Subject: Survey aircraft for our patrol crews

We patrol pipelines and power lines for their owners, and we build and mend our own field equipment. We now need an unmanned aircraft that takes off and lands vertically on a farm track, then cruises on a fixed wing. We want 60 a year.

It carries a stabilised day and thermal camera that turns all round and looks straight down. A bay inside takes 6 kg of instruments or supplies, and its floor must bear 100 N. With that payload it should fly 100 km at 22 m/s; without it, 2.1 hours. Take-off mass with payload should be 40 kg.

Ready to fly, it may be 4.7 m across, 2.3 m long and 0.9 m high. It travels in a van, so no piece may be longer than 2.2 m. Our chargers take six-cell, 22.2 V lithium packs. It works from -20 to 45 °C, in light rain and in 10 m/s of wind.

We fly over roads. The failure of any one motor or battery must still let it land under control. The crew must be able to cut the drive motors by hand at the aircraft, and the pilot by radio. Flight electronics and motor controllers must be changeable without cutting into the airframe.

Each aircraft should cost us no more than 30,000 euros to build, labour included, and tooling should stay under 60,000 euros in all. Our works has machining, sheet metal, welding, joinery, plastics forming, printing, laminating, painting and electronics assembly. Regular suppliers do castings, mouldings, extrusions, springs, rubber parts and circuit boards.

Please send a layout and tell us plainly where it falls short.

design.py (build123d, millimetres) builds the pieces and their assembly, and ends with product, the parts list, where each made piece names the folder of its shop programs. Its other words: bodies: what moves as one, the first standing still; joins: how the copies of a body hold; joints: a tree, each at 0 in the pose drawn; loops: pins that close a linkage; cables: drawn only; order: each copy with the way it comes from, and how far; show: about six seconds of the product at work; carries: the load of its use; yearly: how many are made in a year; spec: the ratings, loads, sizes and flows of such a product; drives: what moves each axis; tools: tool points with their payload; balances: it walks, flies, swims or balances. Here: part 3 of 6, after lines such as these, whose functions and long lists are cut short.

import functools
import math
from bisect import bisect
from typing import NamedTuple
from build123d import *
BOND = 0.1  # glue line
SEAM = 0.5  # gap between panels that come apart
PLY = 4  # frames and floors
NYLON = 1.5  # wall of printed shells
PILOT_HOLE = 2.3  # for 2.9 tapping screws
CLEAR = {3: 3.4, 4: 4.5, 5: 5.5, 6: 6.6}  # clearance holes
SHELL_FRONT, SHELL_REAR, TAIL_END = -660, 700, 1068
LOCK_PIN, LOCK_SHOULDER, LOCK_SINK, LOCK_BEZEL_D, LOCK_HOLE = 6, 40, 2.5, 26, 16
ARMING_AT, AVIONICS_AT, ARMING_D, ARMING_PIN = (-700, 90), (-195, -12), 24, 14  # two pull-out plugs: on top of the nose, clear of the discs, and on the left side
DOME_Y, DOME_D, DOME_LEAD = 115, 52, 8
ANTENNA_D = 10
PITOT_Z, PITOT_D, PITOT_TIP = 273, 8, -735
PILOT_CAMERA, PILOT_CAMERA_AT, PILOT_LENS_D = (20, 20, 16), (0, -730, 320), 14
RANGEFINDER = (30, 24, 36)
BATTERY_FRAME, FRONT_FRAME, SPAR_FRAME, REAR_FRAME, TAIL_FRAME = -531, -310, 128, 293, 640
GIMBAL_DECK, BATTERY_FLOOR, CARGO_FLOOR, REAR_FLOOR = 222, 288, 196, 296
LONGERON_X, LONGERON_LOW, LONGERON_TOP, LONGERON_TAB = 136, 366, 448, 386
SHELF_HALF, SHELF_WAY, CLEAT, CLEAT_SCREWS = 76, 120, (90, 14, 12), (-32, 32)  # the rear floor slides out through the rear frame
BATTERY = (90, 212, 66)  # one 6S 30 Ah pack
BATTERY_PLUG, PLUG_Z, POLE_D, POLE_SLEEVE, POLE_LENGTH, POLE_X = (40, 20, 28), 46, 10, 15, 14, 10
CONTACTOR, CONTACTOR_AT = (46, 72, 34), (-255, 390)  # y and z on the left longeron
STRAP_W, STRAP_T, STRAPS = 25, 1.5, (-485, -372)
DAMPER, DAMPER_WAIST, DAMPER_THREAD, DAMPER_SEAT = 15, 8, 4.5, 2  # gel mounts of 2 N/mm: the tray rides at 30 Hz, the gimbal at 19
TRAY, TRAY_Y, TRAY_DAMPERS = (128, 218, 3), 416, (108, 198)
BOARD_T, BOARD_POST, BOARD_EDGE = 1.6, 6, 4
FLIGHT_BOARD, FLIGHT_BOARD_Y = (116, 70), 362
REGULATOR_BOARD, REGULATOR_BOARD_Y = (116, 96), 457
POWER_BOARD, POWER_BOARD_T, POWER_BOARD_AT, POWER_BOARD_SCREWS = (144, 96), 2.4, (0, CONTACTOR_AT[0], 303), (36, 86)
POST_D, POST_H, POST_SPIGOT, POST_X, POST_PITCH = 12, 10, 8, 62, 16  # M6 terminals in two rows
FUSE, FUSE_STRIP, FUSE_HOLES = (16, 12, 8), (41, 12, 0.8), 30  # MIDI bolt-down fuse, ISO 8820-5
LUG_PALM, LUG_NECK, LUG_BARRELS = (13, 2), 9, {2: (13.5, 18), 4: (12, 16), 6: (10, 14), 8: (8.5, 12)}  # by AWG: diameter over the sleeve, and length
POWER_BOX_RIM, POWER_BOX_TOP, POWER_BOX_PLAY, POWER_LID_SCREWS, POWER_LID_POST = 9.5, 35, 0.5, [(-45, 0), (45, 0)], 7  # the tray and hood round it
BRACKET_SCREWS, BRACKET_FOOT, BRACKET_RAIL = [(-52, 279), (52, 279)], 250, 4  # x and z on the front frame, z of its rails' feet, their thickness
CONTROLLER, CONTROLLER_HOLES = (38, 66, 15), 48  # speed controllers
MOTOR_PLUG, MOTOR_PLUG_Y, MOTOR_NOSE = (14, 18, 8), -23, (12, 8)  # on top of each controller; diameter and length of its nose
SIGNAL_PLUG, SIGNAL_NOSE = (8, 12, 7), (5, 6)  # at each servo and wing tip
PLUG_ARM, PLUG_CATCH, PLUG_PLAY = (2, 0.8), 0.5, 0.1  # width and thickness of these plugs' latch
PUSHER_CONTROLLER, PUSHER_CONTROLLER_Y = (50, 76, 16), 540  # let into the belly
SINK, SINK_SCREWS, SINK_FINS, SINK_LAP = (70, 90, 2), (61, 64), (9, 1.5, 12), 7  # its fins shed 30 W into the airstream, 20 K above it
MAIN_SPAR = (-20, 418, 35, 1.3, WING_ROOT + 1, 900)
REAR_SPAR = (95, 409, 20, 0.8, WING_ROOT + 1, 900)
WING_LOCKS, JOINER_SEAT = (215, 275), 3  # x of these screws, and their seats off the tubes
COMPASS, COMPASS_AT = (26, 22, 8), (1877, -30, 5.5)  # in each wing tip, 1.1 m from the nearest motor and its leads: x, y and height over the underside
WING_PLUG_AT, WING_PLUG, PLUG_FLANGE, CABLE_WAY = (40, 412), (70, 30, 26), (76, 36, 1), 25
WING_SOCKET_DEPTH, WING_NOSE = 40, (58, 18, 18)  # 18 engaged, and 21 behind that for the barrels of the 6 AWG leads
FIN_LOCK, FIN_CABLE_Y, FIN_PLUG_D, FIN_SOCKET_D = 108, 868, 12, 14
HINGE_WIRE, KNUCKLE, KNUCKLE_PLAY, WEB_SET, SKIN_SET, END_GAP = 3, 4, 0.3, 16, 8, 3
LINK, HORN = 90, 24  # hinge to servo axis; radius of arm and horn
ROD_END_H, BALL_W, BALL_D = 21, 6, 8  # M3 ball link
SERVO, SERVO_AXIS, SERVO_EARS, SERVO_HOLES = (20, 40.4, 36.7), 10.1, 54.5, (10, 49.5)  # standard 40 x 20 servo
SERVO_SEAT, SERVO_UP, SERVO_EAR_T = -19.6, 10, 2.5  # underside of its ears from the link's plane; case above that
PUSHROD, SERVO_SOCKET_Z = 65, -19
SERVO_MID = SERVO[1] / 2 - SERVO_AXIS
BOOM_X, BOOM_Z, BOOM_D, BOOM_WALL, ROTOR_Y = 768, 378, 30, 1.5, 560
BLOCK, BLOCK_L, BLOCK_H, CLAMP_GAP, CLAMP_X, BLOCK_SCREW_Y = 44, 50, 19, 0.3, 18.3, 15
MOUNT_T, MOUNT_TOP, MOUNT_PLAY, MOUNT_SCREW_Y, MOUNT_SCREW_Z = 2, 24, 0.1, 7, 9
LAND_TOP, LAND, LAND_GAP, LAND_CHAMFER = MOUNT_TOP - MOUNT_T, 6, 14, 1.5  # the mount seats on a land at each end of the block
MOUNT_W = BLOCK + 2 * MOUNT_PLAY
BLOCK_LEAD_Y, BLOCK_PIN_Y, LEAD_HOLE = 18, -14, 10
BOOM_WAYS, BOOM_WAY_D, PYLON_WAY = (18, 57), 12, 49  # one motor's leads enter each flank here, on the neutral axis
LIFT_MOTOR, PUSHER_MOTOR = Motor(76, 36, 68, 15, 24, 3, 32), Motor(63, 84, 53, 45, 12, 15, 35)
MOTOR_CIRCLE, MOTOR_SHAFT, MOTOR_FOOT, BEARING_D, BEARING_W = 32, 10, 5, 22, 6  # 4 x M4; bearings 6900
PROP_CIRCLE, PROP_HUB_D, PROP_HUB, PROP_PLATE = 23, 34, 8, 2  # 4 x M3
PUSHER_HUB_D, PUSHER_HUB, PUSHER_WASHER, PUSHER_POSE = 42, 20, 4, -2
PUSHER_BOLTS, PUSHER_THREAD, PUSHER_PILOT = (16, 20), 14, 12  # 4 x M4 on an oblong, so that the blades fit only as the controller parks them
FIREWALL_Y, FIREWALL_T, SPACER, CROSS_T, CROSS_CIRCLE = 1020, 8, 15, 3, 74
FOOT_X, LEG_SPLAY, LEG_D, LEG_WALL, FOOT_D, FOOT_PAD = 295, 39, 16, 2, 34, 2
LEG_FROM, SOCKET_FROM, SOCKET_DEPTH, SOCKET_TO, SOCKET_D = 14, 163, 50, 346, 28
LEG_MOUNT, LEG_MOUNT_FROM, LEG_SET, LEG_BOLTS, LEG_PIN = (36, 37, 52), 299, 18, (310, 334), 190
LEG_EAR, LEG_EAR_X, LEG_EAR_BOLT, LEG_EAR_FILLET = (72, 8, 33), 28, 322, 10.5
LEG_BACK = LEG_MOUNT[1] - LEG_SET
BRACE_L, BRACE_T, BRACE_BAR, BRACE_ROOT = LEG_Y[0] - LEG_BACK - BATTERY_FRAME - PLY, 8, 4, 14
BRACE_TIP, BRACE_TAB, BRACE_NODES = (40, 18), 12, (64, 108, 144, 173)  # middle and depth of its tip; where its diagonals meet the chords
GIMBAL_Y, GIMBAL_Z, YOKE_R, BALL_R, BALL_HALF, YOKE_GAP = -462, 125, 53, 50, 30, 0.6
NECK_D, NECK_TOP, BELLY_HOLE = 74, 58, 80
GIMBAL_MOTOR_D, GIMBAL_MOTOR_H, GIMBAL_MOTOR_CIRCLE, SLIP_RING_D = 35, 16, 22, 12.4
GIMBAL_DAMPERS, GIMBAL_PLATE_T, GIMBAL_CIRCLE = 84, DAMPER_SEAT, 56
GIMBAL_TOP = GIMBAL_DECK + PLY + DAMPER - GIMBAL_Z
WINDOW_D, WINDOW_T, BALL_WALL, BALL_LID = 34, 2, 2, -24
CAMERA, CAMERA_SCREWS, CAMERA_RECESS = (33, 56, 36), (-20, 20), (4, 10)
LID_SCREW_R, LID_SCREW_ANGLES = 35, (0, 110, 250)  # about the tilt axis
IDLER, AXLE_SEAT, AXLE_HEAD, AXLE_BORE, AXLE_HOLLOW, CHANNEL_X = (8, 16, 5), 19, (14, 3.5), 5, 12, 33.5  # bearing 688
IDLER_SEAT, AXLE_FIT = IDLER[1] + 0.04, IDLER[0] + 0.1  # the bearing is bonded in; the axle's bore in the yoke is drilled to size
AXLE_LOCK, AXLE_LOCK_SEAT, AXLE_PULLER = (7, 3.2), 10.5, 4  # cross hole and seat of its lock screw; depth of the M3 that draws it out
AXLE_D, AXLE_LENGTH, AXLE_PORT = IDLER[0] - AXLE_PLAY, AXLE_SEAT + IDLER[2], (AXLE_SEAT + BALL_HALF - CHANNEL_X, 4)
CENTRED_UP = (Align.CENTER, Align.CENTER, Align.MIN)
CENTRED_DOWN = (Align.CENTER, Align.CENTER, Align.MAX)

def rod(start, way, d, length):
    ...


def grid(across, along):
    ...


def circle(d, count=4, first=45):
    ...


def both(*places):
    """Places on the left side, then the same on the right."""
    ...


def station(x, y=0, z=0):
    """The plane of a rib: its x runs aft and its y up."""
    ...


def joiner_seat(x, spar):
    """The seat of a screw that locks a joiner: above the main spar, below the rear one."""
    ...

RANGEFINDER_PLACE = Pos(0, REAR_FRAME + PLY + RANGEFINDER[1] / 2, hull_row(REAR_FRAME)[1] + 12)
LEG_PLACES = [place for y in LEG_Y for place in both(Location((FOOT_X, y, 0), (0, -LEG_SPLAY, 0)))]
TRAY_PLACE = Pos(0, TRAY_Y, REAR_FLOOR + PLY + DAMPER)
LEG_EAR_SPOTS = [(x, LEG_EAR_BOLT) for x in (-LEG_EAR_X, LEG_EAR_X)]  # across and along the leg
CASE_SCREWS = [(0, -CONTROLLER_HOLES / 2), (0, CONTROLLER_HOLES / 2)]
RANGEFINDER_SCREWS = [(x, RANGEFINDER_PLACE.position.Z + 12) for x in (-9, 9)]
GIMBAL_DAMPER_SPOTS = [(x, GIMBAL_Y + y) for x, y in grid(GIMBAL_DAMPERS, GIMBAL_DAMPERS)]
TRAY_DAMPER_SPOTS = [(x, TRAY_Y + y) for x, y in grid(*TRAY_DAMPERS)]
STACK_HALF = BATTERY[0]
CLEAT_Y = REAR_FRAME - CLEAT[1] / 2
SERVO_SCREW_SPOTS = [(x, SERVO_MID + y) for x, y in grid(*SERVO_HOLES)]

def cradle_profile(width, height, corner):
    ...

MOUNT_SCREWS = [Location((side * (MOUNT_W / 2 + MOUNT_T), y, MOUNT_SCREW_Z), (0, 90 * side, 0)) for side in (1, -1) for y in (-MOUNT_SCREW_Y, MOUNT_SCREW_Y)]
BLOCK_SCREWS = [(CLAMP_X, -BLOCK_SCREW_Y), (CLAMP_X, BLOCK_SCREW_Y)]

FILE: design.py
def make_motor_block():
    """One half of the clamp at a boom's end. Two screws pass through it, and two from the other half go into it."""
    with BuildPart() as block:
        with BuildSketch(Plane.XZ):
            add(cradle_profile(BLOCK, LAND_TOP, LAND_CHAMFER))
        extrude(amount=BLOCK_L / 2, both=True)
        with BuildSketch(Plane.XY.offset(BLOCK_H)):  # room for the screws' heads and the bush's collar
            Rectangle(BLOCK, BLOCK_L - 2 * LAND)
            Rectangle(LAND_GAP, BLOCK_L, align=(Align.CENTER, Align.MIN))
        extrude(amount=LAND_TOP - BLOCK_H, mode=Mode.SUBTRACT)
        with Locations(*BLOCK_SCREWS):
            Hole(CLEAR[3] / 2)
        with Locations(*[(-x, y) for x, y in BLOCK_SCREWS]):
            Cylinder(1.5, 8.5, align=CENTRED_UP, mode=Mode.SUBTRACT)  # M3
            Cylinder(1.25, 11, align=CENTRED_UP, mode=Mode.SUBTRACT)
        with Locations((0, BLOCK_LEAD_Y)):
            Hole(LEAD_HOLE / 2)
        with Locations((0, BLOCK_PIN_Y)):
            Hole(2)
        with Locations(*MOUNT_SCREWS):
            Cylinder(2, 15, align=CENTRED_DOWN, mode=Mode.SUBTRACT)  # M4, through to the cradle
    return block.part


MOUNT_FOOT = 3  # z of the flanges' edges


def make_motor_mount():
    with BuildPart() as mount:
        with BuildSketch(Plane.XZ) as section:
            with Locations((0, MOUNT_FOOT)):
                Rectangle(MOUNT_W + 2 * MOUNT_T, MOUNT_TOP - MOUNT_FOOT, align=(Align.CENTER, Align.MIN))
                Rectangle(MOUNT_W, LAND_TOP - MOUNT_FOOT, align=(Align.CENTER, Align.MIN), mode=Mode.SUBTRACT)
            fillet(section.vertices().group_by(Axis.Y)[-1], 2 * MOUNT_T)
            fillet([v for v in section.vertices() if abs(v.Y - MOUNT_TOP + MOUNT_T) < 0.01], MOUNT_T)
        extrude(amount=BLOCK_L / 2, both=True)
        with Locations(*circle(MOTOR_CIRCLE)):
            Hole(CLEAR[4] / 2)
        with Locations((0, BLOCK_LEAD_Y)):
            Hole(LEAD_HOLE / 2)
        with Locations(*MOUNT_SCREWS):
            Cylinder(CLEAR[4] / 2, 3 * MOUNT_T, mode=Mode.SUBTRACT)
    return mount.part


def make_lead_bush():
    """Lines the way of a motor's leads through boom, block and mount; its collar is shut in under the mount.

    It is slit, and is clipped round the leads once their contacts have passed the bare hole
    """
    with BuildPart() as bush:
        with Locations((0, 0, MOUNT_TOP)):
            Cylinder(LEAD_HOLE / 2, MOUNT_TOP - BOOM_D / 2 + BOOM_WALL + 1, align=CENTRED_DOWN)
        with Locations((0, 0, BLOCK_H)):
            Cylinder(LEAD_HOLE / 2 + 1.5, LAND_TOP - BLOCK_H, align=CENTRED_UP)
        Hole(LEAD_HOLE / 2 - 1, 2 * MOUNT_TOP)
        Box(0.3, LEAD_HOLE, 2 * MOUNT_TOP, align=(Align.CENTER, Align.MIN, Align.MIN), mode=Mode.SUBTRACT)
    return bush.part


def make_boom_grommet():
    with BuildPart() as grommet:
        Cylinder(BOOM_WAY_D / 2 + 2, 1.5, align=CENTRED_UP)
        Cylinder(BOOM_WAY_D / 2 + 0.2, 3.5, align=CENTRED_DOWN)
        Hole(BOOM_WAY_D / 2 - 1)
    return grommet.part


def make_tube_plug():
    with BuildPart() as plug:
        Cylinder(BOOM_D / 2, 4, align=CENTRED_UP)
        fillet(plug.edges().sort_by(Axis.Z)[-1], 3)
        Cylinder(BOOM_D / 2 - BOOM_WALL + 0.02, 7, align=CENTRED_DOWN)  # its ribs
        Cylinder(BOOM_D / 2 - BOOM_WALL - 2, 7, align=CENTRED_DOWN, mode=Mode.SUBTRACT)
    return plug.part


def bearing_levels(motor):
    return 2, motor.height - motor.hub - 5 - BEARING_W


def make_motor_base(motor):
    low, high = bearing_levels(motor)
    with BuildPart() as base:
        Cylinder(motor.d / 2 - 5, MOTOR_FOOT, align=CENTRED_UP)
        chamfer(base.edges().sort_by(Axis.Z)[0], 3)
        Cylinder(BEARING_D / 2 + 2, high + BEARING_W, align=CENTRED_UP)
        Hole(BEARING_D / 2 - 1.5)
        Cylinder(BEARING_D / 2, low + BEARING_W, align=CENTRED_UP, mode=Mode.SUBTRACT)
        with Locations((0, 0, high)):
            Cylinder(BEARING_D / 2, BEARING_W, align=CENTRED_UP, mode=Mode.SUBTRACT)
        with Locations(*circle(MOTOR_CIRCLE)):
            Hole(2)
        if motor is LIFT_MOTOR:
            with Locations((0, BLOCK_LEAD_Y)):
                Hole(LEAD_HOLE / 2 - SEAM)  # its leads leave here
    return base.part


def make_motor_stator(motor):
    low, high = MOTOR_FOOT + 2.5, bearing_levels(motor)[1] + BEARING_W - 0.5
    with BuildPart() as stator:
        with Locations((0, 0, (low + high) / 2)):
            Cylinder(motor.stator / 2, motor.stack)  # laminations
            Cylinder(motor.stator / 2 - 1.5, high - low)  # coils
            with PolarLocations(motor.stator / 2, motor.slots):
                Box(motor.stator * 0.3, 1.6, high, mode=Mode.SUBTRACT)
        Hole(BEARING_D / 2 + 2)
    return stator.part

def make_motor_bell(motor):
    low, high = bearing_levels(motor)
    top, shaft, r = motor.height - motor.hub, MOTOR_SHAFT / 2 - 0.02, motor.d / 2
    pilot, hub = 4 if motor is LIFT_MOTOR else PUSHER_PILOT, motor.seat / 2
    with BuildPart() as bell:
        with BuildSketch(Plane.XZ):
            shaft_side = [(0, 0.5), (6.5, 0.5), (6.5, low - 0.1), (shaft, low - 0.1), (shaft, high + BEARING_W + 0.1), (6.5, high + BEARING_W + 0.1), (6.5, top - 4), (hub, top - 4), (hub, top - 2.5)]
            rim = [(motor.stator / 2 + 0.4, top - 2.5), (motor.stator / 2 + 0.4, MOTOR_FOOT + 0.6), (r, MOTOR_FOOT + 0.6), (r, top - 2.5), (r - 2.5, top)]
            seat = [(hub, top), (hub, motor.height), (MOTOR_SHAFT / 2, motor.height), (MOTOR_SHAFT / 2, motor.height + pilot), (0, motor.height + pilot)]
            Polygon(*shaft_side, *rim, *seat, align=None)
        revolve(axis=Axis.Z)
        with BuildSketch(Plane.XY.offset(top)):
            with PolarLocations((16 + motor.stator / 2) / 2, 6):
                RectangleRounded(motor.stator / 2 - 20, 14, 2.5)
        extrude(amount=-3, mode=Mode.SUBTRACT)  # air windows
        if motor is LIFT_MOTOR:
            with Locations(*circle(PROP_CIRCLE)):
                Hole(1.5)
        else:
            with Locations(*[(x, y, motor.height) for x, y in grid(*PUSHER_BOLTS)]):
                Hole(2, PUSHER_THREAD)
    return bell.part


def blade(rows, hand, height):
    """One blade along +y; hand 1 lifts toward +z when it turns anticlockwise about z."""
    wires = []
    for radius, chord, angle, thickness in rows:
        camber = 0.35 * thickness * (angle > 0)
        shares = [(0.3, 0.24, 0.55), (0.05, 0.43, 0.95), (-0.2, 0.5, 1), (-0.41, 0.32, 0.5)]  # along the chord, half thickness, camber
        top = [(u * chord, v * thickness + w * camber) for u, v, w in shares]
        low = [(u * chord, -v * thickness + w * camber) for u, v, w in shares]
        points = [(0.5 * chord, 0.06 * thickness), *top, (-0.5 * chord, 0), *reversed(low), (0.5 * chord, -0.06 * thickness)]
        c, s = math.cos(math.radians(angle)), math.sin(math.radians(angle))
        points = [Vector(hand * (u * c + v * s), radius, height + v * c - u * s) for u, v in points]
        wires.append(Wire([Edge.make_spline(points, parameters=list(range(11))), Edge.make_line(points[-1], points[0])]))
    return Solid.make_loft(wires)


def make_propeller(rows, hand, hub_d, hub, screws, d):
    with BuildPart() as propeller:
        Cylinder(hub_d / 2, hub, align=CENTRED_UP)
        with PolarLocations(0, 2):
            add(blade(rows, hand, hub / 2))
        Hole(MOTOR_SHAFT / 2 + 0.05)
        with Locations(*screws):
            Hole(d / 2 + 0.1)
    return propeller.part


def make_propeller_plate():
    with BuildPart() as plate:
        with BuildSketch():
            Circle(PROP_HUB_D / 2)
            with Locations(*circle(PROP_CIRCLE)):
                Circle(CLEAR[3] / 2, mode=Mode.SUBTRACT)
        extrude(amount=PROP_PLATE)
    return plate.part


def make_pusher_cross():
    with BuildPart() as cross:
        with BuildSketch():
            Circle(MOTOR_CIRCLE / 2 + 6)
            with PolarLocations(0, 2, 45, 180):
                SlotCenterToCenter(CROSS_CIRCLE, 9.5)
            Circle(8, mode=Mode.SUBTRACT)
            with Locations(*circle(MOTOR_CIRCLE), *circle(CROSS_CIRCLE)):
                Circle(CLEAR[4] / 2, mode=Mode.SUBTRACT)
        extrude(amount=CROSS_T)
    return cross.part


def make_pusher_washer():
    with BuildPart() as washer:
        Cylinder(PUSHER_HUB_D / 2 - 1, PUSHER_WASHER, align=CENTRED_UP)
        chamfer(washer.edges().sort_by(Axis.Z)[-1], 2)
        with Locations(*grid(*PUSHER_BOLTS)):
            Hole(CLEAR[4] / 2)
    return washer.part


# ---------------------------------------------------------------- legs

SOCKET_NOSE, SOCKET_BORE, SOCKET_WEB, MOUNT_WAY = 14, 22, 8, 20


def make_leg_socket():
    length = SOCKET_TO - SOCKET_FROM
    with BuildPart() as socket:
        with BuildSketch(Plane.XZ):
            r = SOCKET_D / 2
            Polygon((0, 0), (r - 3, 0), (r, SOCKET_NOSE), (r, length - 1), (r - 1, length), (0, length), align=None)
        revolve(axis=Axis.Z)
        Cylinder(LEG_D / 2 + 0.05, SOCKET_DEPTH, align=CENTRED_UP, mode=Mode.SUBTRACT)
        with Locations((0, 0, SOCKET_DEPTH + SOCKET_WEB)):
            Cylinder(SOCKET_BORE / 2, length, align=CENTRED_UP, mode=Mode.SUBTRACT)  # lightens it
        for t, d in ((LEG_PIN, 4), *((t, 5.2) for t in LEG_BOLTS)):
            with Locations((0, 0, t - SOCKET_FROM)):
                Cylinder(d / 2, SOCKET_D + 2, rotation=(90, 0, 0), mode=Mode.SUBTRACT)
    return socket.part


def make_leg_mount():
    """Two screws pass through it and the leg's socket into the brace, and two more go into its ears"""
    with BuildPart() as mount:
        with Locations((0, LEG_SET, 0)):
            Box(*LEG_MOUNT, align=(Align.CENTER, Align.MAX, Align.MIN))
        chamfer(mount.edges().filter_by(Axis.Z).group_by(Axis.Y)[0], 10)
        with BuildSketch() as ears:
            with Locations((0, LEG_SET)):
                Rectangle(*LEG_EAR[:2], align=(Align.CENTER, Align.MAX))
                Rectangle(LEG_MOUNT[0], LEG_SET + 4, align=(Align.CENTER, Align.MAX))
            fillet(ears.vertices().group_by(Axis.Y)[1].sort_by(Axis.X)[1:3], LEG_EAR_FILLET)
        extrude(amount=LEG_EAR[2])
        Cylinder(SOCKET_D / 2 + 0.05, SOCKET_TO - LEG_MOUNT_FROM, align=CENTRED_UP, mode=Mode.SUBTRACT)
        Hole(MOUNT_WAY / 2)
        add([rod((0, LEG_SET, t - LEG_MOUNT_FROM), (0, -1, 0), CLEAR[5], LEG_MOUNT[1]) for t in LEG_BOLTS], mode=Mode.SUBTRACT)
        add([rod((x, 0, t - LEG_MOUNT_FROM), (0, 1, 0), 5, LEG_MOUNT[1]) for x, t in LEG_EAR_SPOTS], mode=Mode.SUBTRACT)  # M5
    return mount.part


def brace_outline():
    """Lies flat: x runs from the mount's back to the frame, y up along the leg."""
    (middle, depth), root, half = BRACE_TIP, LEG_MOUNT[2], BRACE_BAR / 2

    def node(x, upper):
        near, far = (root - half, middle + depth / 2 - half) if upper else (half, middle - depth / 2 + half)
        return x, near + (far - near) * (x - BRACE_ROOT) / (BRACE_L - BRACE_ROOT)

    nodes = [node(x, k % 2) for k, x in enumerate((BRACE_ROOT - half, BRACE_ROOT - half, *BRACE_NODES))]
    with BuildSketch() as outline:
        Polygon((0, 0), (BRACE_ROOT, 0), (BRACE_L, middle - depth / 2), (BRACE_L, middle + depth / 2), (BRACE_ROOT, root), (0, root), align=None)
        with Locations((BRACE_L, middle)):
            Rectangle(2 * PLY, BRACE_TAB)
        for k in range(len(BRACE_NODES)):
            with BuildSketch(mode=Mode.SUBTRACT) as window:
                Polygon(*nodes[k : k + 3][:: 1 if k % 2 else -1], align=None)
                offset(amount=-half)
                fillet(window.vertices(), 1.5)
    return outline.sketch


def make_leg_brace():
    with BuildPart() as brace:
        extrude(brace_outline(), amount=BRACE_T)
        add([rod((0, t - LEG_MOUNT_FROM, BRACE_T / 2), (1, 0, 0), 5, BRACE_ROOT + 2) for t in LEG_BOLTS], mode=Mode.SUBTRACT)  # M5
    return brace.part


def make_foot():
    """A level sole with a slanted cup for the leg, which leans toward +y."""
    leg = Rot(-LEG_SPLAY, 0, 0)
    with BuildPart() as foot:
        add(leg * rod((0, 0, 0), (0, 0, 1), LEG_D + 4, LEG_FROM + 16))
        split(bisect_by=Plane.XY.offset(FOOT_PAD + 1))
        with Locations((0, 2, FOOT_PAD)):
            Cone(FOOT_D / 2, FOOT_D / 2 - 3, 5, align=CENTRED_UP)
        add(leg * rod((0, 0, LEG_FROM), (0, 0, 1), LEG_D + 2 * BOND, 20), mode=Mode.SUBTRACT)
    return foot.part


def make_foot_pad():
    with BuildPart() as pad:
        Cylinder(FOOT_D / 2, FOOT_PAD, align=CENTRED_UP)
    return pad.part


# ---------------------------------------------------------------- camera gimbal

PAN_PLACE = Location((0, 0, NECK_TOP + GIMBAL_MOTOR_H), (0, 180, 0))  # the stator's face; z runs toward the rotor
TILT_PLACE = Location((BALL_HALF + YOKE_GAP, 0, 0), (0, -90, 0))
IDLER_PLACE = Location((-BALL_HALF, 0, 0), (0, 90, 0))
AXLE_SCREW = IDLER_PLACE * Location((AXLE_LOCK_SEAT, 0, AXLE_LOCK[0] - AXLE_SEAT), (0, 90, 0))
GIMBAL_MOTOR_SCREWS = circle(GIMBAL_MOTOR_CIRCLE)
PAN_LEAD_Y = 14
TILT_SEAT = BALL_HALF + YOKE_GAP - GIMBAL_MOTOR_H  # x of the rotor's face
LID_SCREW_SPOTS = [(LID_SCREW_R * math.cos(math.radians(a)), LID_SCREW_R * math.sin(math.radians(a))) for a in LID_SCREW_ANGLES]  # y, z
LID_SEATS = [Location((BALL_LID - 3, y, z), (0, -90, 0)) for y, z in (*LID_SCREW_SPOTS, *((y, 0) for y in CAMERA_SCREWS))]  # of the lid's screws, then the camera's
WINDOW_PLACE = Location((0, 3 - BALL_R, 0), (90, 0, 0))


def make_gimbal_plate():
    with BuildPart() as plate:
        with BuildSketch():
            RectangleRounded(GIMBAL_DAMPERS + 16, GIMBAL_DAMPERS + 16, 8)
            Circle(20, mode=Mode.SUBTRACT)
            with Locations(*grid(GIMBAL_DAMPERS, GIMBAL_DAMPERS)):
                Circle(CLEAR[4] / 2, mode=Mode.SUBTRACT)
            with Locations(*circle(GIMBAL_CIRCLE)):
                Circle(CLEAR[3] / 2, mode=Mode.SUBTRACT)
        extrude(amount=GIMBAL_PLATE_T)
    return plate.part


def make_pan_housing():
    floor = NECK_TOP + GIMBAL_MOTOR_H
    with BuildPart() as housing:
        with Locations((0, 0, NECK_TOP + YOKE_GAP)):
            Cylinder(NECK_D / 2, GIMBAL_TOP - NECK_TOP - YOKE_GAP, align=CENTRED_UP)
            Hole(NECK_D / 2 - 2)
        with Locations((0, 0, floor)):
            Cylinder(NECK_D / 2 - 1, 3, align=CENTRED_UP)
            with Locations(*circle(GIMBAL_CIRCLE)):
                Cylinder(4, GIMBAL_TOP - floor, align=CENTRED_UP)
        with Locations(*[(x, y, GIMBAL_TOP) for x, y in circle(GIMBAL_CIRCLE)]):
            Hole(PILOT_HOLE / 2, 10)
        with Locations(PAN_PLACE):
            with Locations(*GIMBAL_MOTOR_SCREWS):
                Cylinder(CLEAR[3] / 2, 8, mode=Mode.SUBTRACT)
            Cylinder(SLIP_RING_D / 2 + BOND, 8, mode=Mode.SUBTRACT)
            with Locations((0, PAN_LEAD_Y)):
                Cylinder(3, 8, mode=Mode.SUBTRACT)
    return housing.part


def make_yoke():
    cheek = BALL_HALF + YOKE_GAP
    with BuildPart() as yoke:
        with BuildSketch(Plane.XZ):
            with BuildLine():
                CenterArc((0, 0), YOKE_R, -90, 90)
                FilletPolyline((YOKE_R, 0), (YOKE_R, 42), (NECK_D / 2, 42), radius=8)
                Polyline((NECK_D / 2, 42), (NECK_D / 2, NECK_TOP), (0, NECK_TOP), (0, -YOKE_R))
            make_face()
        revolve(axis=Axis.Z)
        with BuildPart(mode=Mode.PRIVATE) as room:  # the ball turns in here, and comes in from below
            Sphere(BALL_R + 1.2)
            Box(2 * cheek, 2 * YOKE_R, 2 * YOKE_R, mode=Mode.INTERSECT)
            with Locations((0, 0, 26)):
                Box(2 * cheek, 3 * YOKE_R, 2 * YOKE_R, align=CENTRED_DOWN)
        add(room.part, mode=Mode.SUBTRACT)
        with Locations(Location((0, 0, NECK_TOP), (0, 180, 0))):
            with Locations(*[(x, y, 3) for x, y in GIMBAL_MOTOR_SCREWS]):
                Cylinder(CLEAR[3] / 2, 8, mode=Mode.SUBTRACT)
                Cylinder(3.2, 12, align=CENTRED_UP, mode=Mode.SUBTRACT)
            Cylinder(SLIP_RING_D / 2 - 2 + BOND, 24, mode=Mode.SUBTRACT)
        with Locations(TILT_PLACE):
            with Locations(*[(x, y, -3) for x, y in GIMBAL_MOTOR_SCREWS]):
                Cylinder(CLEAR[3] / 2, 8, mode=Mode.SUBTRACT)
                Cylinder(3.2, 24, align=CENTRED_DOWN, mode=Mode.SUBTRACT)
        with Locations(IDLER_PLACE):
            Cylinder(AXLE_FIT / 2, 60, mode=Mode.SUBTRACT)
            with Locations((0, 0, -AXLE_SEAT)):
                Cylinder(AXLE_HEAD[0] / 2 + 0.2, 20, align=CENTRED_DOWN, mode=Mode.SUBTRACT)
        with Locations(AXLE_SCREW):
            Cylinder(PILOT_HOLE / 2, AXLE_LOCK_SEAT, align=CENTRED_DOWN, mode=Mode.SUBTRACT)
            Cylinder(3.2, YOKE_R, align=CENTRED_UP, mode=Mode.SUBTRACT)
        with BuildSketch(Plane.XZ):  # a channel for the leads, from the pan axis down each cheek; the camera's leads slide in it as the ball goes in and out
            wall = CHANNEL_X + 3
            Polygon((-wall, -YOKE_R), (0, -YOKE_R), (0, 0), (wall, 0), (wall, 38), (22, NECK_TOP - 3), (-22, NECK_TOP - 3), (-wall, 38), align=None)
        extrude(amount=2.5, both=True, mode=Mode.SUBTRACT)
    return yoke.part


def make_camera_ball():
    """A cup with a well for the tilt motor on its left and the window in front."""
    well = GIMBAL_MOTOR_D / 2 + 1
    with BuildPart() as ball:
        with BuildSketch() as section:
            Circle(BALL_R)
            with BuildSketch(mode=Mode.PRIVATE) as room:
                Circle(BALL_R - BALL_WALL)
                with Locations((BALL_HALF - BALL_WALL, 0)):
                    Rectangle(BALL_R, 2 * BALL_R, align=(Align.MIN, Align.CENTER), mode=Mode.SUBTRACT)
                with Locations((TILT_SEAT - 3, 0)):
                    Rectangle(BALL_R, 2 * (well + BALL_WALL), align=(Align.MIN, Align.CENTER), mode=Mode.SUBTRACT)
            add(room.sketch, mode=Mode.SUBTRACT)
            with Locations((TILT_SEAT, 0)):
                Rectangle(BALL_R, 2 * well, align=(Align.MIN, Align.CENTER), mode=Mode.SUBTRACT)
            with Locations((BALL_LID, 0)):
                Rectangle(BALL_HALF - BALL_LID, BALL_R + 1, align=(Align.MIN, Align.MIN), mode=Mode.INTERSECT)
        revolve(section.sketch, axis=Axis.X)
        with Locations(WINDOW_PLACE * Pos(0, 0, -WINDOW_T - 2)):
            Cylinder(WINDOW_D / 2 + 2.5, WINDOW_T + 2, align=CENTRED_UP)
            Cylinder(WINDOW_D / 2 - 1.5, 20, mode=Mode.SUBTRACT)
        with Locations(WINDOW_PLACE * Pos(0, 0, -WINDOW_T)):
            Cylinder(WINDOW_D / 2 + BOND, 10, align=CENTRED_UP, mode=Mode.SUBTRACT)
        with BuildSketch(station(BALL_LID)):  # bosses
            for angle in LID_SCREW_ANGLES:
                with PolarLocations(LID_SCREW_R + 4, 1, angle):
                    SlotCenterToCenter(8, 7)
            Circle(math.sqrt(BALL_R**2 - BALL_LID**2) - 0.5, mode=Mode.INTERSECT)
            with Locations(*LID_SCREW_SPOTS):
                Circle(PILOT_HOLE / 2, mode=Mode.SUBTRACT)
        extrude(amount=8)
        with Locations(TILT_PLACE * Pos(0, 0, GIMBAL_MOTOR_H)):
            with Locations(*GIMBAL_MOTOR_SCREWS):
                Cylinder(CLEAR[3] / 2, 8, mode=Mode.SUBTRACT)
    return ball.part


def make_ball_lid():
    with BuildPart() as lid:
        Sphere(BALL_R, rotation=(0, 90, 0))
        with Locations((-BALL_HALF, 0, 0)):
            Box(BALL_HALF + BALL_LID, 2 * BALL_R, 2 * BALL_R, align=(Align.MIN, Align.CENTER, Align.CENTER), mode=Mode.INTERSECT)
        with Locations(IDLER_PLACE):
            Cylinder(IDLER_SEAT / 2, IDLER[2], align=CENTRED_UP, mode=Mode.SUBTRACT)
            Cylinder(IDLER[1] / 2 - 1.5, 20, mode=Mode.SUBTRACT)
        with Locations(*LID_SEATS):
            Cylinder(CLEAR[3] / 2, 8, mode=Mode.SUBTRACT)
            Cylinder(3.2, 6, align=CENTRED_UP, mode=Mode.SUBTRACT)
    return lid.part


def make_tilt_axle():
    """Hollow and slotted up to its tip, so that it slides on and off over the camera's leads when the ball is changed"""
    with BuildPart() as axle:
        Cylinder(AXLE_D / 2, AXLE_LENGTH, align=CENTRED_UP)
        chamfer(axle.edges().sort_by(Axis.Z)[-1], 0.4)
        Cylinder(AXLE_HEAD[0] / 2, AXLE_HEAD[1], align=CENTRED_DOWN)
        chamfer(axle.edges().sort_by(Axis.Z)[0], 0.5)
        with Locations((0, 0, AXLE_LENGTH)):
            Hole(AXLE_BORE / 2, AXLE_HOLLOW)
        add(rod((0, 0, AXLE_PORT[0]), (-1, 0, 0), AXLE_PORT[1], AXLE_D), mode=Mode.SUBTRACT)
        with Locations((0, 0, AXLE_PORT[0])):
            Box(AXLE_D, AXLE_PORT[1], AXLE_LENGTH, align=(Align.MAX, Align.CENTER, Align.MIN), mode=Mode.SUBTRACT)
        add(rod((AXLE_D, 0, AXLE_LOCK[0]), (-1, 0, 0), AXLE_LOCK[1], 2 * AXLE_D), mode=Mode.SUBTRACT)
        add([rod((0, 0, -AXLE_HEAD[1]), (0, 0, 1), d, depth) for d, depth in ((3, AXLE_PULLER), (2.5, AXLE_PULLER + 2))], mode=Mode.SUBTRACT)
    return axle.part


def make_window():
    with BuildPart() as window:
        Cylinder(WINDOW_D / 2, WINDOW_T, align=CENTRED_DOWN)
    return window.part


def make_camera():
    with BuildPart() as camera:
        with Locations((BALL_LID, 0, 0)):
            Box(*CAMERA, align=(Align.MIN, Align.CENTER, Align.CENTER))
        fillet(camera.edges().filter_by(Axis.X), 4)
        for z, d in ((6.5, 16), (-8, 12)):  # daylight and infrared lenses
            add(rod((0, 0, z), (0, -1, 0), d, CAMERA[1] / 2 + 9))
        add([rod((BALL_LID, y, 0), (1, 0, 0), 3, 6) for y in CAMERA_SCREWS], mode=Mode.SUBTRACT)
        with Locations((BALL_LID, 0, -CAMERA_RECESS[1] / 2)):
            Box(*CAMERA_RECESS, CAMERA[2], align=(Align.MIN, Align.CENTER, Align.MIN), mode=Mode.SUBTRACT)  # its leads end in this recess
    return camera.part


def make_gimbal_stator():
    with BuildPart() as stator:
        Cylinder(GIMBAL_MOTOR_D / 2, 6, align=CENTRED_UP)
        Cylinder(GIMBAL_MOTOR_D / 2 - 2.5, 10.2, align=CENTRED_UP)
        Hole(7.52)
        with Locations(*GIMBAL_MOTOR_SCREWS):
            Cylinder(1.5, 6, align=CENTRED_UP, mode=Mode.SUBTRACT)
    return stator.part


def make_gimbal_rotor():
    with BuildPart() as rotor:
        with Locations((0, 0, GIMBAL_MOTOR_H)):
            Cylinder(GIMBAL_MOTOR_D / 2, GIMBAL_MOTOR_H - 6.4, align=CENTRED_DOWN)
            with Locations((0, 0, -5.6)):
                Cylinder(GIMBAL_MOTOR_D / 2 - 2.2, GIMBAL_MOTOR_H, align=CENTRED_DOWN, mode=Mode.SUBTRACT)
            Cylinder(7.5, GIMBAL_MOTOR_H - 1, align=CENTRED_DOWN)  # hollow shaft
        Hole(SLIP_RING_D / 2 + 0.3)
        with Locations(*GIMBAL_MOTOR_SCREWS):
            Hole(1.5)
    return rotor.part


def make_slip_ring_body():
    with BuildPart() as body:
        with Locations((0, 0, -3)):
            Cylinder(SLIP_RING_D / 2, GIMBAL_MOTOR_H, align=CENTRED_UP)
            Cylinder(SLIP_RING_D / 2 + 1.2, 1.5, align=CENTRED_DOWN)
            with Locations((0, 0, 4)):
                Cylinder(2.52, GIMBAL_MOTOR_H, align=CENTRED_UP, mode=Mode.SUBTRACT)
    return body.part


def make_slip_ring_rotor():
    with BuildPart() as rotor:
        with Locations((0, 0, GIMBAL_MOTOR_H + 3)):
            Cylinder(SLIP_RING_D / 2 - 2, 5.8, align=CENTRED_DOWN)
            Cylinder(2.5, GIMBAL_MOTOR_H + 1.8, align=CENTRED_DOWN)
    return rotor.part


# ---------------------------------------------------------------- boards and their carriers


def board_holes(size):
    return grid(size[0] - 2 * BOARD_EDGE, size[1] - 2 * BOARD_EDGE)


FLIGHT_BOARD_HOLES, REGULATOR_BOARD_HOLES, POWER_BOARD_HOLES = board_holes(FLIGHT_BOARD), board_holes(REGULATOR_BOARD), grid(*POWER_BOARD_SCREWS)
# The heavy leads along the power board's left and right edge, from the front: name and AWG
POWER_EDGES = {
    1: [("upper string +", 4), ("to contactor", 2), ("upper string -", 4), ("left -", 6), ("from contactor", 2), ("left +", 6)],
    -1: [("lower string +", 4), ("lower string -", 4), ("pusher -", 8), ("right -", 6), ("right +", 6), ("pusher +", 8)],
}
POWER_LEADS = {name: awg for edge in POWER_EDGES.values() for name, awg in edge}
POWER_POSTS = {name: (side * POST_X, (k - 2.5) * POST_PITCH) for side, edge in POWER_EDGES.items() for k, (name, _) in enumerate(edge)}
FUSE_POSTS = {name: (x - math.copysign(FUSE_HOLES, x), y) for name, (x, y) in POWER_POSTS.items() if name.endswith("+")}  # a fuse bridges each to its lead's post
# Where the plugged leads meet each board
POWER_PORTS = {"avionics": (4, 6), "current": (36, -8)}
REGULATOR_PORTS = {"supply": (0, 41), "main": (-27, -41), "reserve": (27, -41)}
FLIGHT_PORTS = {
    "main": (-26, 29), "reserve": (26, 29), "right fin": (-42, 29), "left fin": (42, 29), "pusher": (0, 29),
    "right wing": (-41, -29), "left wing": (41, -29), "gimbal": (-21, -29), "nose": (-2, -29), "dome": (14, -29), "current": (26, -29),
    "modem": (-52, -8), "radio": (52, -8), "network": (-52, 10), "rangefinder": (52, 12),
}
FLIGHT_BOARD_PLACE, REGULATOR_BOARD_PLACE = (TRAY_PLACE * Pos(0, y - TRAY_Y, TRAY[2] + BOARD_POST) for y in (FLIGHT_BOARD_Y, REGULATOR_BOARD_Y))
POWER_BOARD_PLACE = Pos(*POWER_BOARD_AT)


def make_board(size, thickness, holes, bores=()):
    with BuildPart() as board:
        with BuildSketch():
            RectangleRounded(*size, 3)
            with Locations(*holes):
                Circle(1.6, mode=Mode.SUBTRACT)
            for spot, d in bores:
                with Locations(spot):
                    Circle(d / 2, mode=Mode.SUBTRACT)
        extrude(amount=thickness)
    return board.part


def make_flight_computer():
    return make_board(FLIGHT_BOARD, BOARD_T, FLIGHT_BOARD_HOLES)


def make_regulator_board():
    return make_board(REGULATOR_BOARD, BOARD_T, REGULATOR_BOARD_HOLES)


def make_power_board():
    posts = [(spot, POST_SPIGOT + 2 * BOND) for spot in (*POWER_POSTS.values(), *FUSE_POSTS.values())]
    return make_board(POWER_BOARD, POWER_BOARD_T, POWER_BOARD_HOLES, posts + [(spot, POWER_LID_POST + 1) for spot in POWER_LID_SCREWS])


def make_avionics_tray():
    posts = [(x, y + FLIGHT_BOARD_Y - TRAY_Y) for x, y in FLIGHT_BOARD_HOLES] + [(x, y + REGULATOR_BOARD_Y - TRAY_Y) for x, y in REGULATOR_BOARD_HOLES]
    with BuildPart() as tray:
        with BuildSketch():
            RectangleRounded(*TRAY[:2], 8)
            with Locations(*grid(*TRAY_DAMPERS)):
                Circle(CLEAR[4] / 2, mode=Mode.SUBTRACT)
            for y, size in ((FLIGHT_BOARD_Y, FLIGHT_BOARD), (REGULATOR_BOARD_Y, REGULATOR_BOARD)):
                with Locations((0, y - TRAY_Y)):
                    RectangleRounded(size[0] - 22, size[1] - 14, 8, mode=Mode.SUBTRACT)
        extrude(amount=TRAY[2])
        with Locations(*[(x, y, DAMPER_SEAT) for x, y in grid(*TRAY_DAMPERS)]):
            Cylinder(4.2, TRAY[2], align=CENTRED_UP, mode=Mode.SUBTRACT)
        with Locations(*posts):
            Cylinder(3.5, TRAY[2] + BOARD_POST, align=CENTRED_UP)
            Hole(PILOT_HOLE / 2)
    return tray.part


def lug_place(name):
    """In the power board's frame: on its post or on its fuse, with x along the lead."""
    x, y = POWER_POSTS[name]
    return Location((x, y, POWER_BOARD_T + POST_H + FUSE_STRIP[2] * (name in FUSE_POSTS)), (0, 0, 180 * (x < 0)))


def power_box_plan(wall):
    with BuildSketch() as plan:
        RectangleRounded(*(v + 2 * (POWER_BOX_PLAY + wall) for v in POWER_BOARD), 2.5 + wall)
    return plan.sketch


def make_power_bracket():
    """In the power board's frame: a back plate on the front frame, and two rails that carry a tray. Its rim stays below the lugs."""
    back, rail = FRONT_FRAME + PLY - POWER_BOARD_AT[1], BRACKET_SCREWS[1][0] + 3
    screw, foot = BRACKET_SCREWS[0][1] - POWER_BOARD_AT[2], BRACKET_FOOT - POWER_BOARD_AT[2]
    with BuildPart() as bracket:
        with BuildSketch(station(rail), station(-rail - BRACKET_RAIL)):
            Polygon((back, foot), (back + 6, foot), (POWER_BOARD[1] / 2, -BOARD_POST - 4), (POWER_BOARD[1] / 2, -BOARD_POST), (back, -BOARD_POST), align=None)
        extrude(amount=BRACKET_RAIL)
        with Locations((0, back, -BOARD_POST)):
            Box(2 * rail, 2, 6 - screw - BOARD_POST, align=(Align.CENTER, Align.MIN, Align.MAX))
        extrude(Pos(0, 0, POWER_BOX_RIM) * power_box_plan(NYLON), amount=-POWER_BOX_RIM - BOARD_POST - NYLON)
        extrude(Pos(0, 0, POWER_BOX_RIM) * power_box_plan(0), amount=-POWER_BOX_RIM - BOARD_POST, mode=Mode.SUBTRACT)
        with Locations(*POWER_BOARD_HOLES, *grid(2 * POST_X + POST_D, 4 * POST_PITCH)):
            Cylinder(3.5, BOARD_POST + 1, align=CENTRED_DOWN)
        with Locations(*POWER_BOARD_HOLES):
            Cylinder(PILOT_HOLE / 2, 9, align=CENTRED_DOWN, mode=Mode.SUBTRACT)
        with Locations(*[(x, y, POWER_BOX_TOP) for x, y in POWER_LID_SCREWS]):
            Cylinder(POWER_LID_POST / 2, POWER_BOX_TOP + BOARD_POST + 1, align=CENTRED_DOWN)
            Hole(PILOT_HOLE / 2, 10)
        for x, _ in BRACKET_SCREWS:
            add(rod((x, back, screw), (0, 1, 0), 8, 10))
            add(rod((x, back, screw), (0, 1, 0), PILOT_HOLE, 10), mode=Mode.SUBTRACT)
    return bracket.part


def make_power_lid():
    """A hood against cargo, tools and rain. Every lead passes it in a slot that is open below, so that it lifts off with all of them in place."""
    with BuildPart() as lid:
        extrude(Pos(0, 0, POWER_BOX_RIM) * power_box_plan(NYLON), amount=POWER_BOX_TOP + NYLON - POWER_BOX_RIM)
        extrude(Pos(0, 0, POWER_BOX_RIM) * power_box_plan(0), amount=POWER_BOX_TOP - POWER_BOX_RIM, mode=Mode.SUBTRACT)
        with Locations((0, 0, POWER_BOX_RIM)):
            with GridLocations(POWER_BOARD[0] - POST_PITCH + 2 * POWER_BOX_PLAY, POST_PITCH, 2, len(POWER_EDGES[1]) - 1):
                Box(POST_PITCH + 1, NYLON, POWER_BOX_TOP - POWER_BOX_RIM, align=CENTRED_UP)  # a barrier between each two lugs
        for name, awg in POWER_LEADS.items():
            radius = LUG_BARRELS[awg][0] / 2
            with BuildSketch(Plane(lug_place(name) * station(LUG_NECK, 0, radius).location)):
                Circle(radius + 0.4)
                Rectangle(2 * radius + 0.8, POST_PITCH, align=(Align.CENTER, Align.MAX))
            extrude(amount=6, mode=Mode.SUBTRACT)
        with Locations(*[(x, POWER_BOARD[1] / 2, POWER_BOX_TOP - 1) for x, _ in POWER_PORTS.values()]):
            Box(5.5, 6, POWER_BOX_TOP, align=CENTRED_DOWN, mode=Mode.SUBTRACT)  # for the two plugged leads
        with Locations(*POWER_LID_SCREWS):
            Hole(CLEAR[3] / 2)
    return lid.part


# ---------------------------------------------------------------- bought units


def make_case(size, screws=()):
    """A housing that stands on z = 0, with M3 holes in its underside"""
    with BuildPart() as case:
        Box(*size, align=CENTRED_UP)
        fillet(case.edges().filter_by(Axis.Z), 3)
        for spot in screws:
            with Locations(spot):
                Cylinder(1.5, 6, align=CENTRED_UP, mode=Mode.SUBTRACT)
    return case.part


def keyed_nose(d, length, play=0):
    """The nose of a plug, or with play its socket. It hangs from z = 0; its key is a sprung arm with a catch."""
    width, thickness = PLUG_ARM
    back, tip = d / 2 + thickness + play, -length - play
    with BuildPart() as nose:
        Cylinder(d / 2 + play, length + play, align=CENTRED_DOWN)
        with BuildSketch(Plane.YZ):
            catch = [(back, tip), (back + PLUG_CATCH, -length + 3 * PLUG_CATCH), (back, -length + 4 * PLUG_CATCH + play)]
            Polygon((0, 0), (0, tip), *catch, (back, 0), align=None)
        extrude(amount=width / 2 + play, both=True)
    return nose.part


def make_plug(size, nose):
    with BuildPart() as plug:
        with BuildSketch():
            RectangleRounded(*size[:2], 1.5)
        extrude(amount=size[2])
        add(keyed_nose(*nose))
        with Locations((0, nose[0] / 2)):
            Box(nose[0], PLUG_ARM[1], nose[1], align=(Align.CENTER, Align.MAX, Align.MAX), mode=Mode.SUBTRACT)  # frees the arm
    return plug.part


MOTOR_SOCKET = Pos(0, MOTOR_PLUG_Y, CONTROLLER[2])
COMPASS_SOCKET = Location((-COMPASS[0] / 2, 0, COMPASS[2] / 2), (0, -90, 0))
SERVO_SOCKET = Location((0, SERVO_MID - SERVO[1] / 2, SERVO_SOCKET_Z), (90, 0, 0))


def make_lift_controller():
    with BuildPart() as controller:
        add(make_case(CONTROLLER, CASE_SCREWS))
        add(MOTOR_SOCKET * keyed_nose(*MOTOR_NOSE, PLUG_PLAY), mode=Mode.SUBTRACT)
    return controller.part


def make_compass():
    with BuildPart() as compass:
        add(make_case(COMPASS))
        add(COMPASS_SOCKET * keyed_nose(*SIGNAL_NOSE, PLUG_PLAY), mode=Mode.SUBTRACT)
    return compass.part


def make_terminal_post():
    with BuildPart() as post:
        Cylinder(POST_D / 2, POST_H, align=CENTRED_UP)
        Cylinder(POST_SPIGOT / 2, POWER_BOARD_T, align=CENTRED_DOWN)
        Hole(3)  # M6
    return post.part


def make_fuse():
    with BuildPart() as fuse:
        with BuildSketch():
            RectangleRounded(*FUSE_STRIP[:2], 2)
            with GridLocations(FUSE_HOLES, 0, 2, 1):
                Circle(CLEAR[6] / 2, mode=Mode.SUBTRACT)
        extrude(amount=FUSE_STRIP[2])
        Box(*FUSE)
    return fuse.part


def make_lug(awg):
    """Crimped on its lead, with a sleeve over its barrel"""
    (width, thickness), (d, length) = LUG_PALM, LUG_BARRELS[awg]
    with BuildPart() as lug:
        with BuildSketch():
            Circle(width / 2)
            Rectangle(LUG_NECK + 1, min(width, d) - 1, align=(Align.MIN, Align.CENTER))
            Circle(CLEAR[6] / 2, mode=Mode.SUBTRACT)
        extrude(amount=thickness)
        add(rod((LUG_NECK, 0, d / 2), (1, 0, 0), d, length))
    return lug.part


def make_pusher_controller():
    """Its flange lies flush in the belly, with z pointing outward"""
    count, thickness, height = SINK_FINS
    with BuildPart() as controller:
        with BuildSketch():
            RectangleRounded(*SINK[:2], 5)
            with Locations(*grid(*SINK_SCREWS)):
                Circle(CLEAR[3] / 2, mode=Mode.SUBTRACT)
        extrude(amount=-SINK[2])
        with Locations((0, 0, -SINK[2])):
            Box(*PUSHER_CONTROLLER, align=CENTRED_DOWN)
        with GridLocations((PUSHER_CONTROLLER[0] - thickness) / (count - 1), 0, count, 1):
            Box(thickness, SINK[1] - 6, height, align=CENTRED_UP)
    return controller.part


def make_battery():
    with BuildPart() as pack:  # in its case, with a two-pole socket at one end
        Box(*BATTERY, align=CENTRED_UP)
        fillet(pack.edges().filter_by(Axis.Y), 4)
        for x in (-POLE_X, POLE_X):  # each pin stands sunk in a well, and has an insulating cap
            add(rod((x, BATTERY[1] / 2, PLUG_Z), (0, -1, 0), POLE_SLEEVE + 0.4, POLE_LENGTH + 1), mode=Mode.SUBTRACT)
            add(rod((x, BATTERY[1] / 2 - 1, PLUG_Z), (0, -1, 0), POLE_D + 0.04, POLE_LENGTH + 1))
    return pack.part


def make_battery_plug():
    """Its contacts are the female ones, 4 deep in insulating sleeves: a loose plug that the other string makes live shows no metal"""
    with BuildPart() as plug:
        with BuildSketch():
            RectangleRounded(*BATTERY_PLUG[:2], 4)
        extrude(amount=BATTERY_PLUG[2])
        with Locations((-POLE_X, 0), (POLE_X, 0)):
            Cylinder(POLE_SLEEVE / 2, POLE_LENGTH, align=CENTRED_DOWN)
            Cylinder(POLE_D / 2, POLE_LENGTH, align=CENTRED_DOWN, mode=Mode.SUBTRACT)
    return plug.part


def make_battery_strap():
    with BuildPart() as strap:
        with BuildSketch(Plane.XZ):
            with Locations((0, BATTERY[2] + PLY / 2)):
                RectangleRounded(2 * (STACK_HALF + STRAP_T), 2 * (BATTERY[2] + STRAP_T) + PLY, 2 * STRAP_T)
                Rectangle(2 * STACK_HALF, 2 * BATTERY[2] + PLY, mode=Mode.SUBTRACT)
        extrude(amount=STRAP_W / 2, both=True)
        with Locations((0, 0, 2 * BATTERY[2] + PLY + STRAP_T)):
            Box(34, STRAP_W + 6, 7, align=CENTRED_UP)  # cam buckle
    return strap.part


def make_rangefinder():
    with BuildPart() as finder:
        add(make_case(RANGEFINDER))
        Cylinder(RANGEFINDER[1] / 2 - 2, 7, align=CENTRED_DOWN)
        add([rod((x, -RANGEFINDER[1] / 2, z - RANGEFINDER_PLACE.position.Z), (0, 1, 0), 3, 6) for x, z in RANGEFINDER_SCREWS], mode=Mode.SUBTRACT)
    return finder.part


def make_dome():
    with BuildPart() as dome:
        with BuildSketch(Plane.XZ):
            with BuildLine():
                Polyline((0, 11), (0, -8), (DOME_LEAD / 2 - BOND, -8), (DOME_LEAD / 2 - BOND, 0), (DOME_D / 2, 0), (DOME_D / 2 - 1, 3))
                TangentArc((0, 11), (DOME_D / 2 - 1, 3), tangent=(1, 0))
            make_face()
        revolve(axis=Axis.Z)
    return dome.part


def make_antenna(length):
    with BuildPart() as antenna:
        with BuildSketch(Plane.XZ) as section:
            r = ANTENNA_D / 2
            Polygon((0, -20), (3, -20), (3, 0), (r + 2, 0), (r + 2, 14), (r, 22), (r, length * 0.55), (r - 1.5, length * 0.62), (r - 1.5, length), (0, length), align=None)
            fillet(section.vertices().group_by(Axis.Y)[-1].sort_by(Axis.X)[-1], 2.5)
        revolve(axis=Axis.Z)
    return antenna.part

def make_pitot_tube():
    length = SHELL_FRONT - PITOT_TIP
    with BuildPart() as pitot:
        Cylinder(PITOT_D / 2, length, align=CENTRED_UP)
        fillet(pitot.edges().sort_by(Axis.Z)[-1], 2.5)
        Hole(1)
    return pitot.part


def make_pilot_camera():
    with BuildPart() as camera:
        add(make_case(PILOT_CAMERA))
        Cylinder(PILOT_LENS_D / 2, 17, align=CENTRED_DOWN)
    return camera.part


def make_arming_socket():
    with BuildPart() as socket:
        Cylinder(ARMING_D / 2 + 3, 2, align=CENTRED_UP)
        Cylinder(ARMING_D / 2, 22, align=CENTRED_DOWN)
        with Locations((0, 0, 2)):
            Hole(ARMING_PIN / 2, 16)
    return socket.part


def make_arming_plug():
    with BuildPart() as plug:
        Cylinder(ARMING_D / 2 - 1, 5, align=CENTRED_UP)
        Cylinder(ARMING_PIN / 2 + 0.02, 14, align=CENTRED_DOWN)
        chamfer(plug.edges().sort_by(Axis.Z)[0], 1)
        with BuildSketch(Plane.YZ):  # a ring for the finger
            with Locations((0, 15)):
                Circle(13)
                Circle(10, mode=Mode.SUBTRACT)
        extrude(amount=1.5, both=True)
    return plug.part


def make_wing_socket():
    """Its insert floats in its frame, and is drawn in the middle"""
    with BuildPart() as socket:
        with BuildSketch():
            RectangleRounded(*WING_PLUG[:2], 3)
        extrude(amount=-WING_SOCKET_DEPTH)
        with BuildSketch():
            RectangleRounded(*PLUG_FLANGE[:2], 5)
        extrude(amount=-PLUG_FLANGE[2])
        with BuildSketch():
            RectangleRounded(WING_NOSE[0] + 0.4, WING_NOSE[1] + 0.4, 3)
        extrude(amount=-WING_NOSE[2] - SEAM, mode=Mode.SUBTRACT)
        chamfer(socket.faces().sort_by(Axis.Z)[-1].inner_wires()[0].edges(), 1.5)
    return socket.part


def make_wing_plug():
    with BuildPart() as plug:
        with BuildSketch():
            RectangleRounded(*WING_PLUG[:2], 3)
        extrude(amount=WING_PLUG[2])
        with BuildSketch():
            RectangleRounded(*PLUG_FLANGE[:2], 5)
        extrude(amount=PLUG_FLANGE[2])
        with BuildSketch():
            RectangleRounded(*WING_NOSE[:2], 3)
        extrude(amount=-WING_NOSE[2] - SEAM)
        chamfer(plug.faces().sort_by(Axis.Z)[0].edges(), 2)
    return plug.part


def make_fin_socket():
    with BuildPart() as socket:
        Cylinder(FIN_SOCKET_D / 2, 14, align=CENTRED_DOWN)
        CounterSinkHole(4.2, 5.7, 9, 90)
    return socket.part


def make_fin_plug():
    with BuildPart() as plug:
        Cylinder(FIN_PLUG_D / 2, 10, align=CENTRED_UP)
        Cylinder(4, 8.5, align=CENTRED_DOWN)
        chamfer(plug.edges().sort_by(Axis.Z)[0], 1.5)
    return plug.part


def make_navigation_light():
    with BuildPart() as light:
        Box(24, 14, 7, align=CENTRED_UP)
        with Locations((-6, -7, 3.5), (6, -7, 3.5)):
            Sphere(2.5)
    return light.part


def make_damper():
    with BuildPart() as damper:
        with BuildSketch(Plane.XZ):
            Rectangle(DAMPER / 2, DAMPER, align=(Align.MIN, Align.MIN))
            with Locations((DAMPER_WAIST / 2 + 5, DAMPER / 2)):
                Circle(5, mode=Mode.SUBTRACT)
        revolve(axis=Axis.Z)
        with Locations((0, 0, 0), (0, 0, DAMPER)):
            Cylinder(2, 2 * DAMPER_THREAD, mode=Mode.SUBTRACT)
    return damper.part


def make_servo_case():
    with BuildPart() as case:
        with Locations((0, SERVO_MID, SERVO_UP)):
            Box(*SERVO, align=CENTRED_DOWN)
        fillet(case.edges().filter_by(Axis.Z), 1)
        with BuildSketch():
            with Locations((0, SERVO_MID)):
                RectangleRounded(SERVO[0], SERVO_EARS, 1.6)
            with Locations(*SERVO_SCREW_SPOTS):
                Circle(CLEAR[3] / 2, mode=Mode.SUBTRACT)
        extrude(amount=SERVO_EAR_T)
        with Locations((0, 0, SERVO_UP)):
            Cylinder(6.5, 1.6, align=CENTRED_UP)
            Cylinder(3, 8, mode=Mode.SUBTRACT)
        add(SERVO_SOCKET * keyed_nose(*SIGNAL_NOSE, PLUG_PLAY), mode=Mode.SUBTRACT)
    return case.part


def make_servo_arm():
    top = -SERVO_SEAT - BALL_W / 2
    with BuildPart() as arm:
        with BuildSketch(Plane.XY.offset(top)):
            Circle(5)
            with Locations((0, HORN / 2)):
                SlotCenterToCenter(HORN, 7, rotation=90)
            with Locations((0, HORN)):
                Circle(1.5, mode=Mode.SUBTRACT)
        extrude(amount=-KNUCKLE)
        with Locations((0, 0, top)):
            Cylinder(2.95, top - SERVO_UP + 3.8, align=CENTRED_DOWN)  # 25-tooth spline
    return arm.part


def make_rod_end():
    with BuildPart() as body:
        Cylinder(6, 4.5, rotation=(90, 0, 0))
        with Locations((0, 0, -ROD_END_H)):
            Cylinder(3.25, ROD_END_H - 5, align=CENTRED_UP)
            Cylinder(1.5, 10, align=CENTRED_UP, mode=Mode.SUBTRACT)
        Sphere(BALL_D / 2 + 0.03, rotation=(90, 0, 0), mode=Mode.SUBTRACT)
    return body.part


def make_rod_end_ball():
    with BuildPart() as ball:
        Sphere(BALL_D / 2, rotation=(90, 0, 0))
        Box(BALL_D + 1, BALL_W, BALL_D + 1, mode=Mode.INTERSECT)
        Cylinder(1.5, BALL_D, rotation=(90, 0, 0), mode=Mode.SUBTRACT)
    return ball.part


# ---------------------------------------------------------------- standard parts

CAP_HEADS = {3: (5.5, 3, 2.5), 4: (7, 4, 3), 5: (8.5, 5, 4)}  # ISO 4762: diameter, height, key
BUTTON_HEADS = {3: (5.7, 1.65, 2), 4: (7.6, 2.2, 2.5), 6: (10.5, 3.3, 4)}  # ISO 7380
NUTS = {3: 5.5, 6: 10}  # across flats


def key_socket(top, key, depth):
    with BuildPart() as socket:
        with BuildSketch(Plane.XY.offset(top)):
            RegularPolygon(key / 2, 6, major_radius=False)
        extrude(amount=-depth)
    return socket.part


def make_cap_screw(d, length):
    head, height, key = CAP_HEADS[d]
    with BuildPart() as screw:
        Cylinder(head / 2, height, align=CENTRED_UP)
        Cylinder(d / 2, length, align=CENTRED_DOWN)
        add(key_socket(height, key, height / 2), mode=Mode.SUBTRACT)
    return screw.part


def make_button_screw(d, length):
    head, height, key = BUTTON_HEADS[d]
    with BuildPart() as screw:
        Cylinder(head / 2, height, align=CENTRED_UP)
        fillet(screw.edges().sort_by(Axis.Z)[-1], 0.8 * height)
        Cylinder(d / 2, length, align=CENTRED_DOWN)
        add(key_socket(height, key, 0.6 * height), mode=Mode.SUBTRACT)
    return screw.part


def make_tapping_screw(length):
    with BuildPart() as screw:
        with BuildSketch(Plane.XZ):
            Polygon((0, -length), (0.3, -length), (1.45, 2.3 - length), (1.45, 0), (2.75, 0), (2.75, 1.4), (1.8, 2.4), (0, 2.4), align=None)
        revolve(axis=Axis.Z)
        with Locations((0, 0, 2.4)):
            Box(2.8, 0.7, 2, mode=Mode.SUBTRACT)
            Box(0.7, 2.8, 2, mode=Mode.SUBTRACT)
    return screw.part


def make_lock_pin():
    with BuildPart() as pin:  # ISO 7379
        Cylinder(LOCK_PIN / 2, LOCK_SHOULDER, align=CENTRED_UP)
        Cylinder(2.5, 9.5, align=CENTRED_DOWN)
        with Locations((0, 0, LOCK_SHOULDER)):
            Cylinder(5, 4.5, align=CENTRED_UP)
        add(key_socket(LOCK_SHOULDER + 4.5, 3, 2.4), mode=Mode.SUBTRACT)
    return pin.part


def make_nut(d, height):
    flats = NUTS[d]
    with BuildPart() as nut:
        with BuildSketch():
            RegularPolygon(flats / 2, 6, major_radius=False)
            Circle(d / 2, mode=Mode.SUBTRACT)
        extrude(amount=height)
    return nut.part


def make_ring(bore, outside, height, align=CENTRED_UP):
    """A washer, spacer, insert or bearing."""
    with BuildPart() as ring:
        Cylinder(outside / 2, height, align=align)
        Cylinder(bore / 2, height, align=align, mode=Mode.SUBTRACT)
    return ring.part


def make_pin(d, length, align=CENTRED_UP):
    """A dowel or a threaded rod."""
    with BuildPart() as pin:
        Cylinder(d / 2, length, align=align)
        chamfer(pin.edges().filter_by(GeomType.CIRCLE), d / 10)
    return pin.part


# ---------------------------------------------------------------- where the copies go: the left side first, then the right

FLIP = Rot(180, 0, 0)
FLOOR_TOP = REAR_FLOOR + PLY
BATTERY_Y = FRONT_FRAME - 1 - BATTERY[1] / 2
BATTERY_PLACES = [place for level in (0, 1) for place in both(Location((BATTERY[0] / 2, BATTERY_Y, BATTERY_FLOOR + PLY + level * BATTERY[2]), (0, 0, 180)))]  # plugged under the battery hatch
BATTERY_PLUG_PLACES = [place * Location((0, BATTERY[1] / 2, PLUG_Z), (-90, 0, 0)) for place in BATTERY_PLACES]
CONTACTOR_PLACE = Location((LONGERON_X, *CONTACTOR_AT), (0, -90, 0))
POST_PLACES = [POWER_BOARD_PLACE * Pos(x, y, POWER_BOARD_T) for x, y in (*POWER_POSTS.values(), *FUSE_POSTS.values())]
LUG_PLACES = {name: POWER_BOARD_PLACE * lug_place(name) for name in POWER_LEADS}
FUSE_PLACES = {name: LUG_PLACES[name] * Pos(-FUSE_HOLES / 2, 0, -FUSE_STRIP[2]) for name in FUSE_POSTS}
TERMINAL_SCREW_PLACES = [place * Pos(0, 0, LUG_PALM[1]) for place in LUG_PLACES.values()] + [LUG_PLACES[name] * Pos(-FUSE_HOLES, 0) for name in FUSE_POSTS]
JOINER_SEATS = [place for x in WING_LOCKS for place in both(joiner_seat(x, MAIN_SPAR), joiner_seat(x, REAR_SPAR))]  # four in the fairings, then two in each wing
CLEAT_PLACES = [Pos(x, CLEAT_Y, REAR_FLOOR) for x in CLEAT_SCREWS]
DAMPER_PLACES = [Pos(x, y, GIMBAL_DECK + PLY) for x, y in GIMBAL_DAMPER_SPOTS] + [Pos(x, y, FLOOR_TOP) for x, y in TRAY_DAMPER_SPOTS]
BOARD_SCREW_PLACES = [
    place * Pos(x, y, thickness)
    for place, thickness, holes in ((FLIGHT_BOARD_PLACE, BOARD_T, FLIGHT_BOARD_HOLES), (REGULATOR_BOARD_PLACE, BOARD_T, REGULATOR_BOARD_HOLES), (POWER_BOARD_PLACE, POWER_BOARD_T, POWER_BOARD_HOLES))
    for x, y in holes
]
SHELF_Y = SHELL_FRONT + 27
LEG_MOUNT_PLACES = [place * Location((0, 0, LEG_MOUNT_FROM), (0, 0, 180 * (k > 1))) for k, place in enumerate(LEG_PLACES)]
BRACE_PLACES = [place * Plane((BRACE_T / 2, -LEG_BACK, 0), x_dir=(0, -1, 0), z_dir=(-1, 0, 0)).location for place in LEG_MOUNT_PLACES]
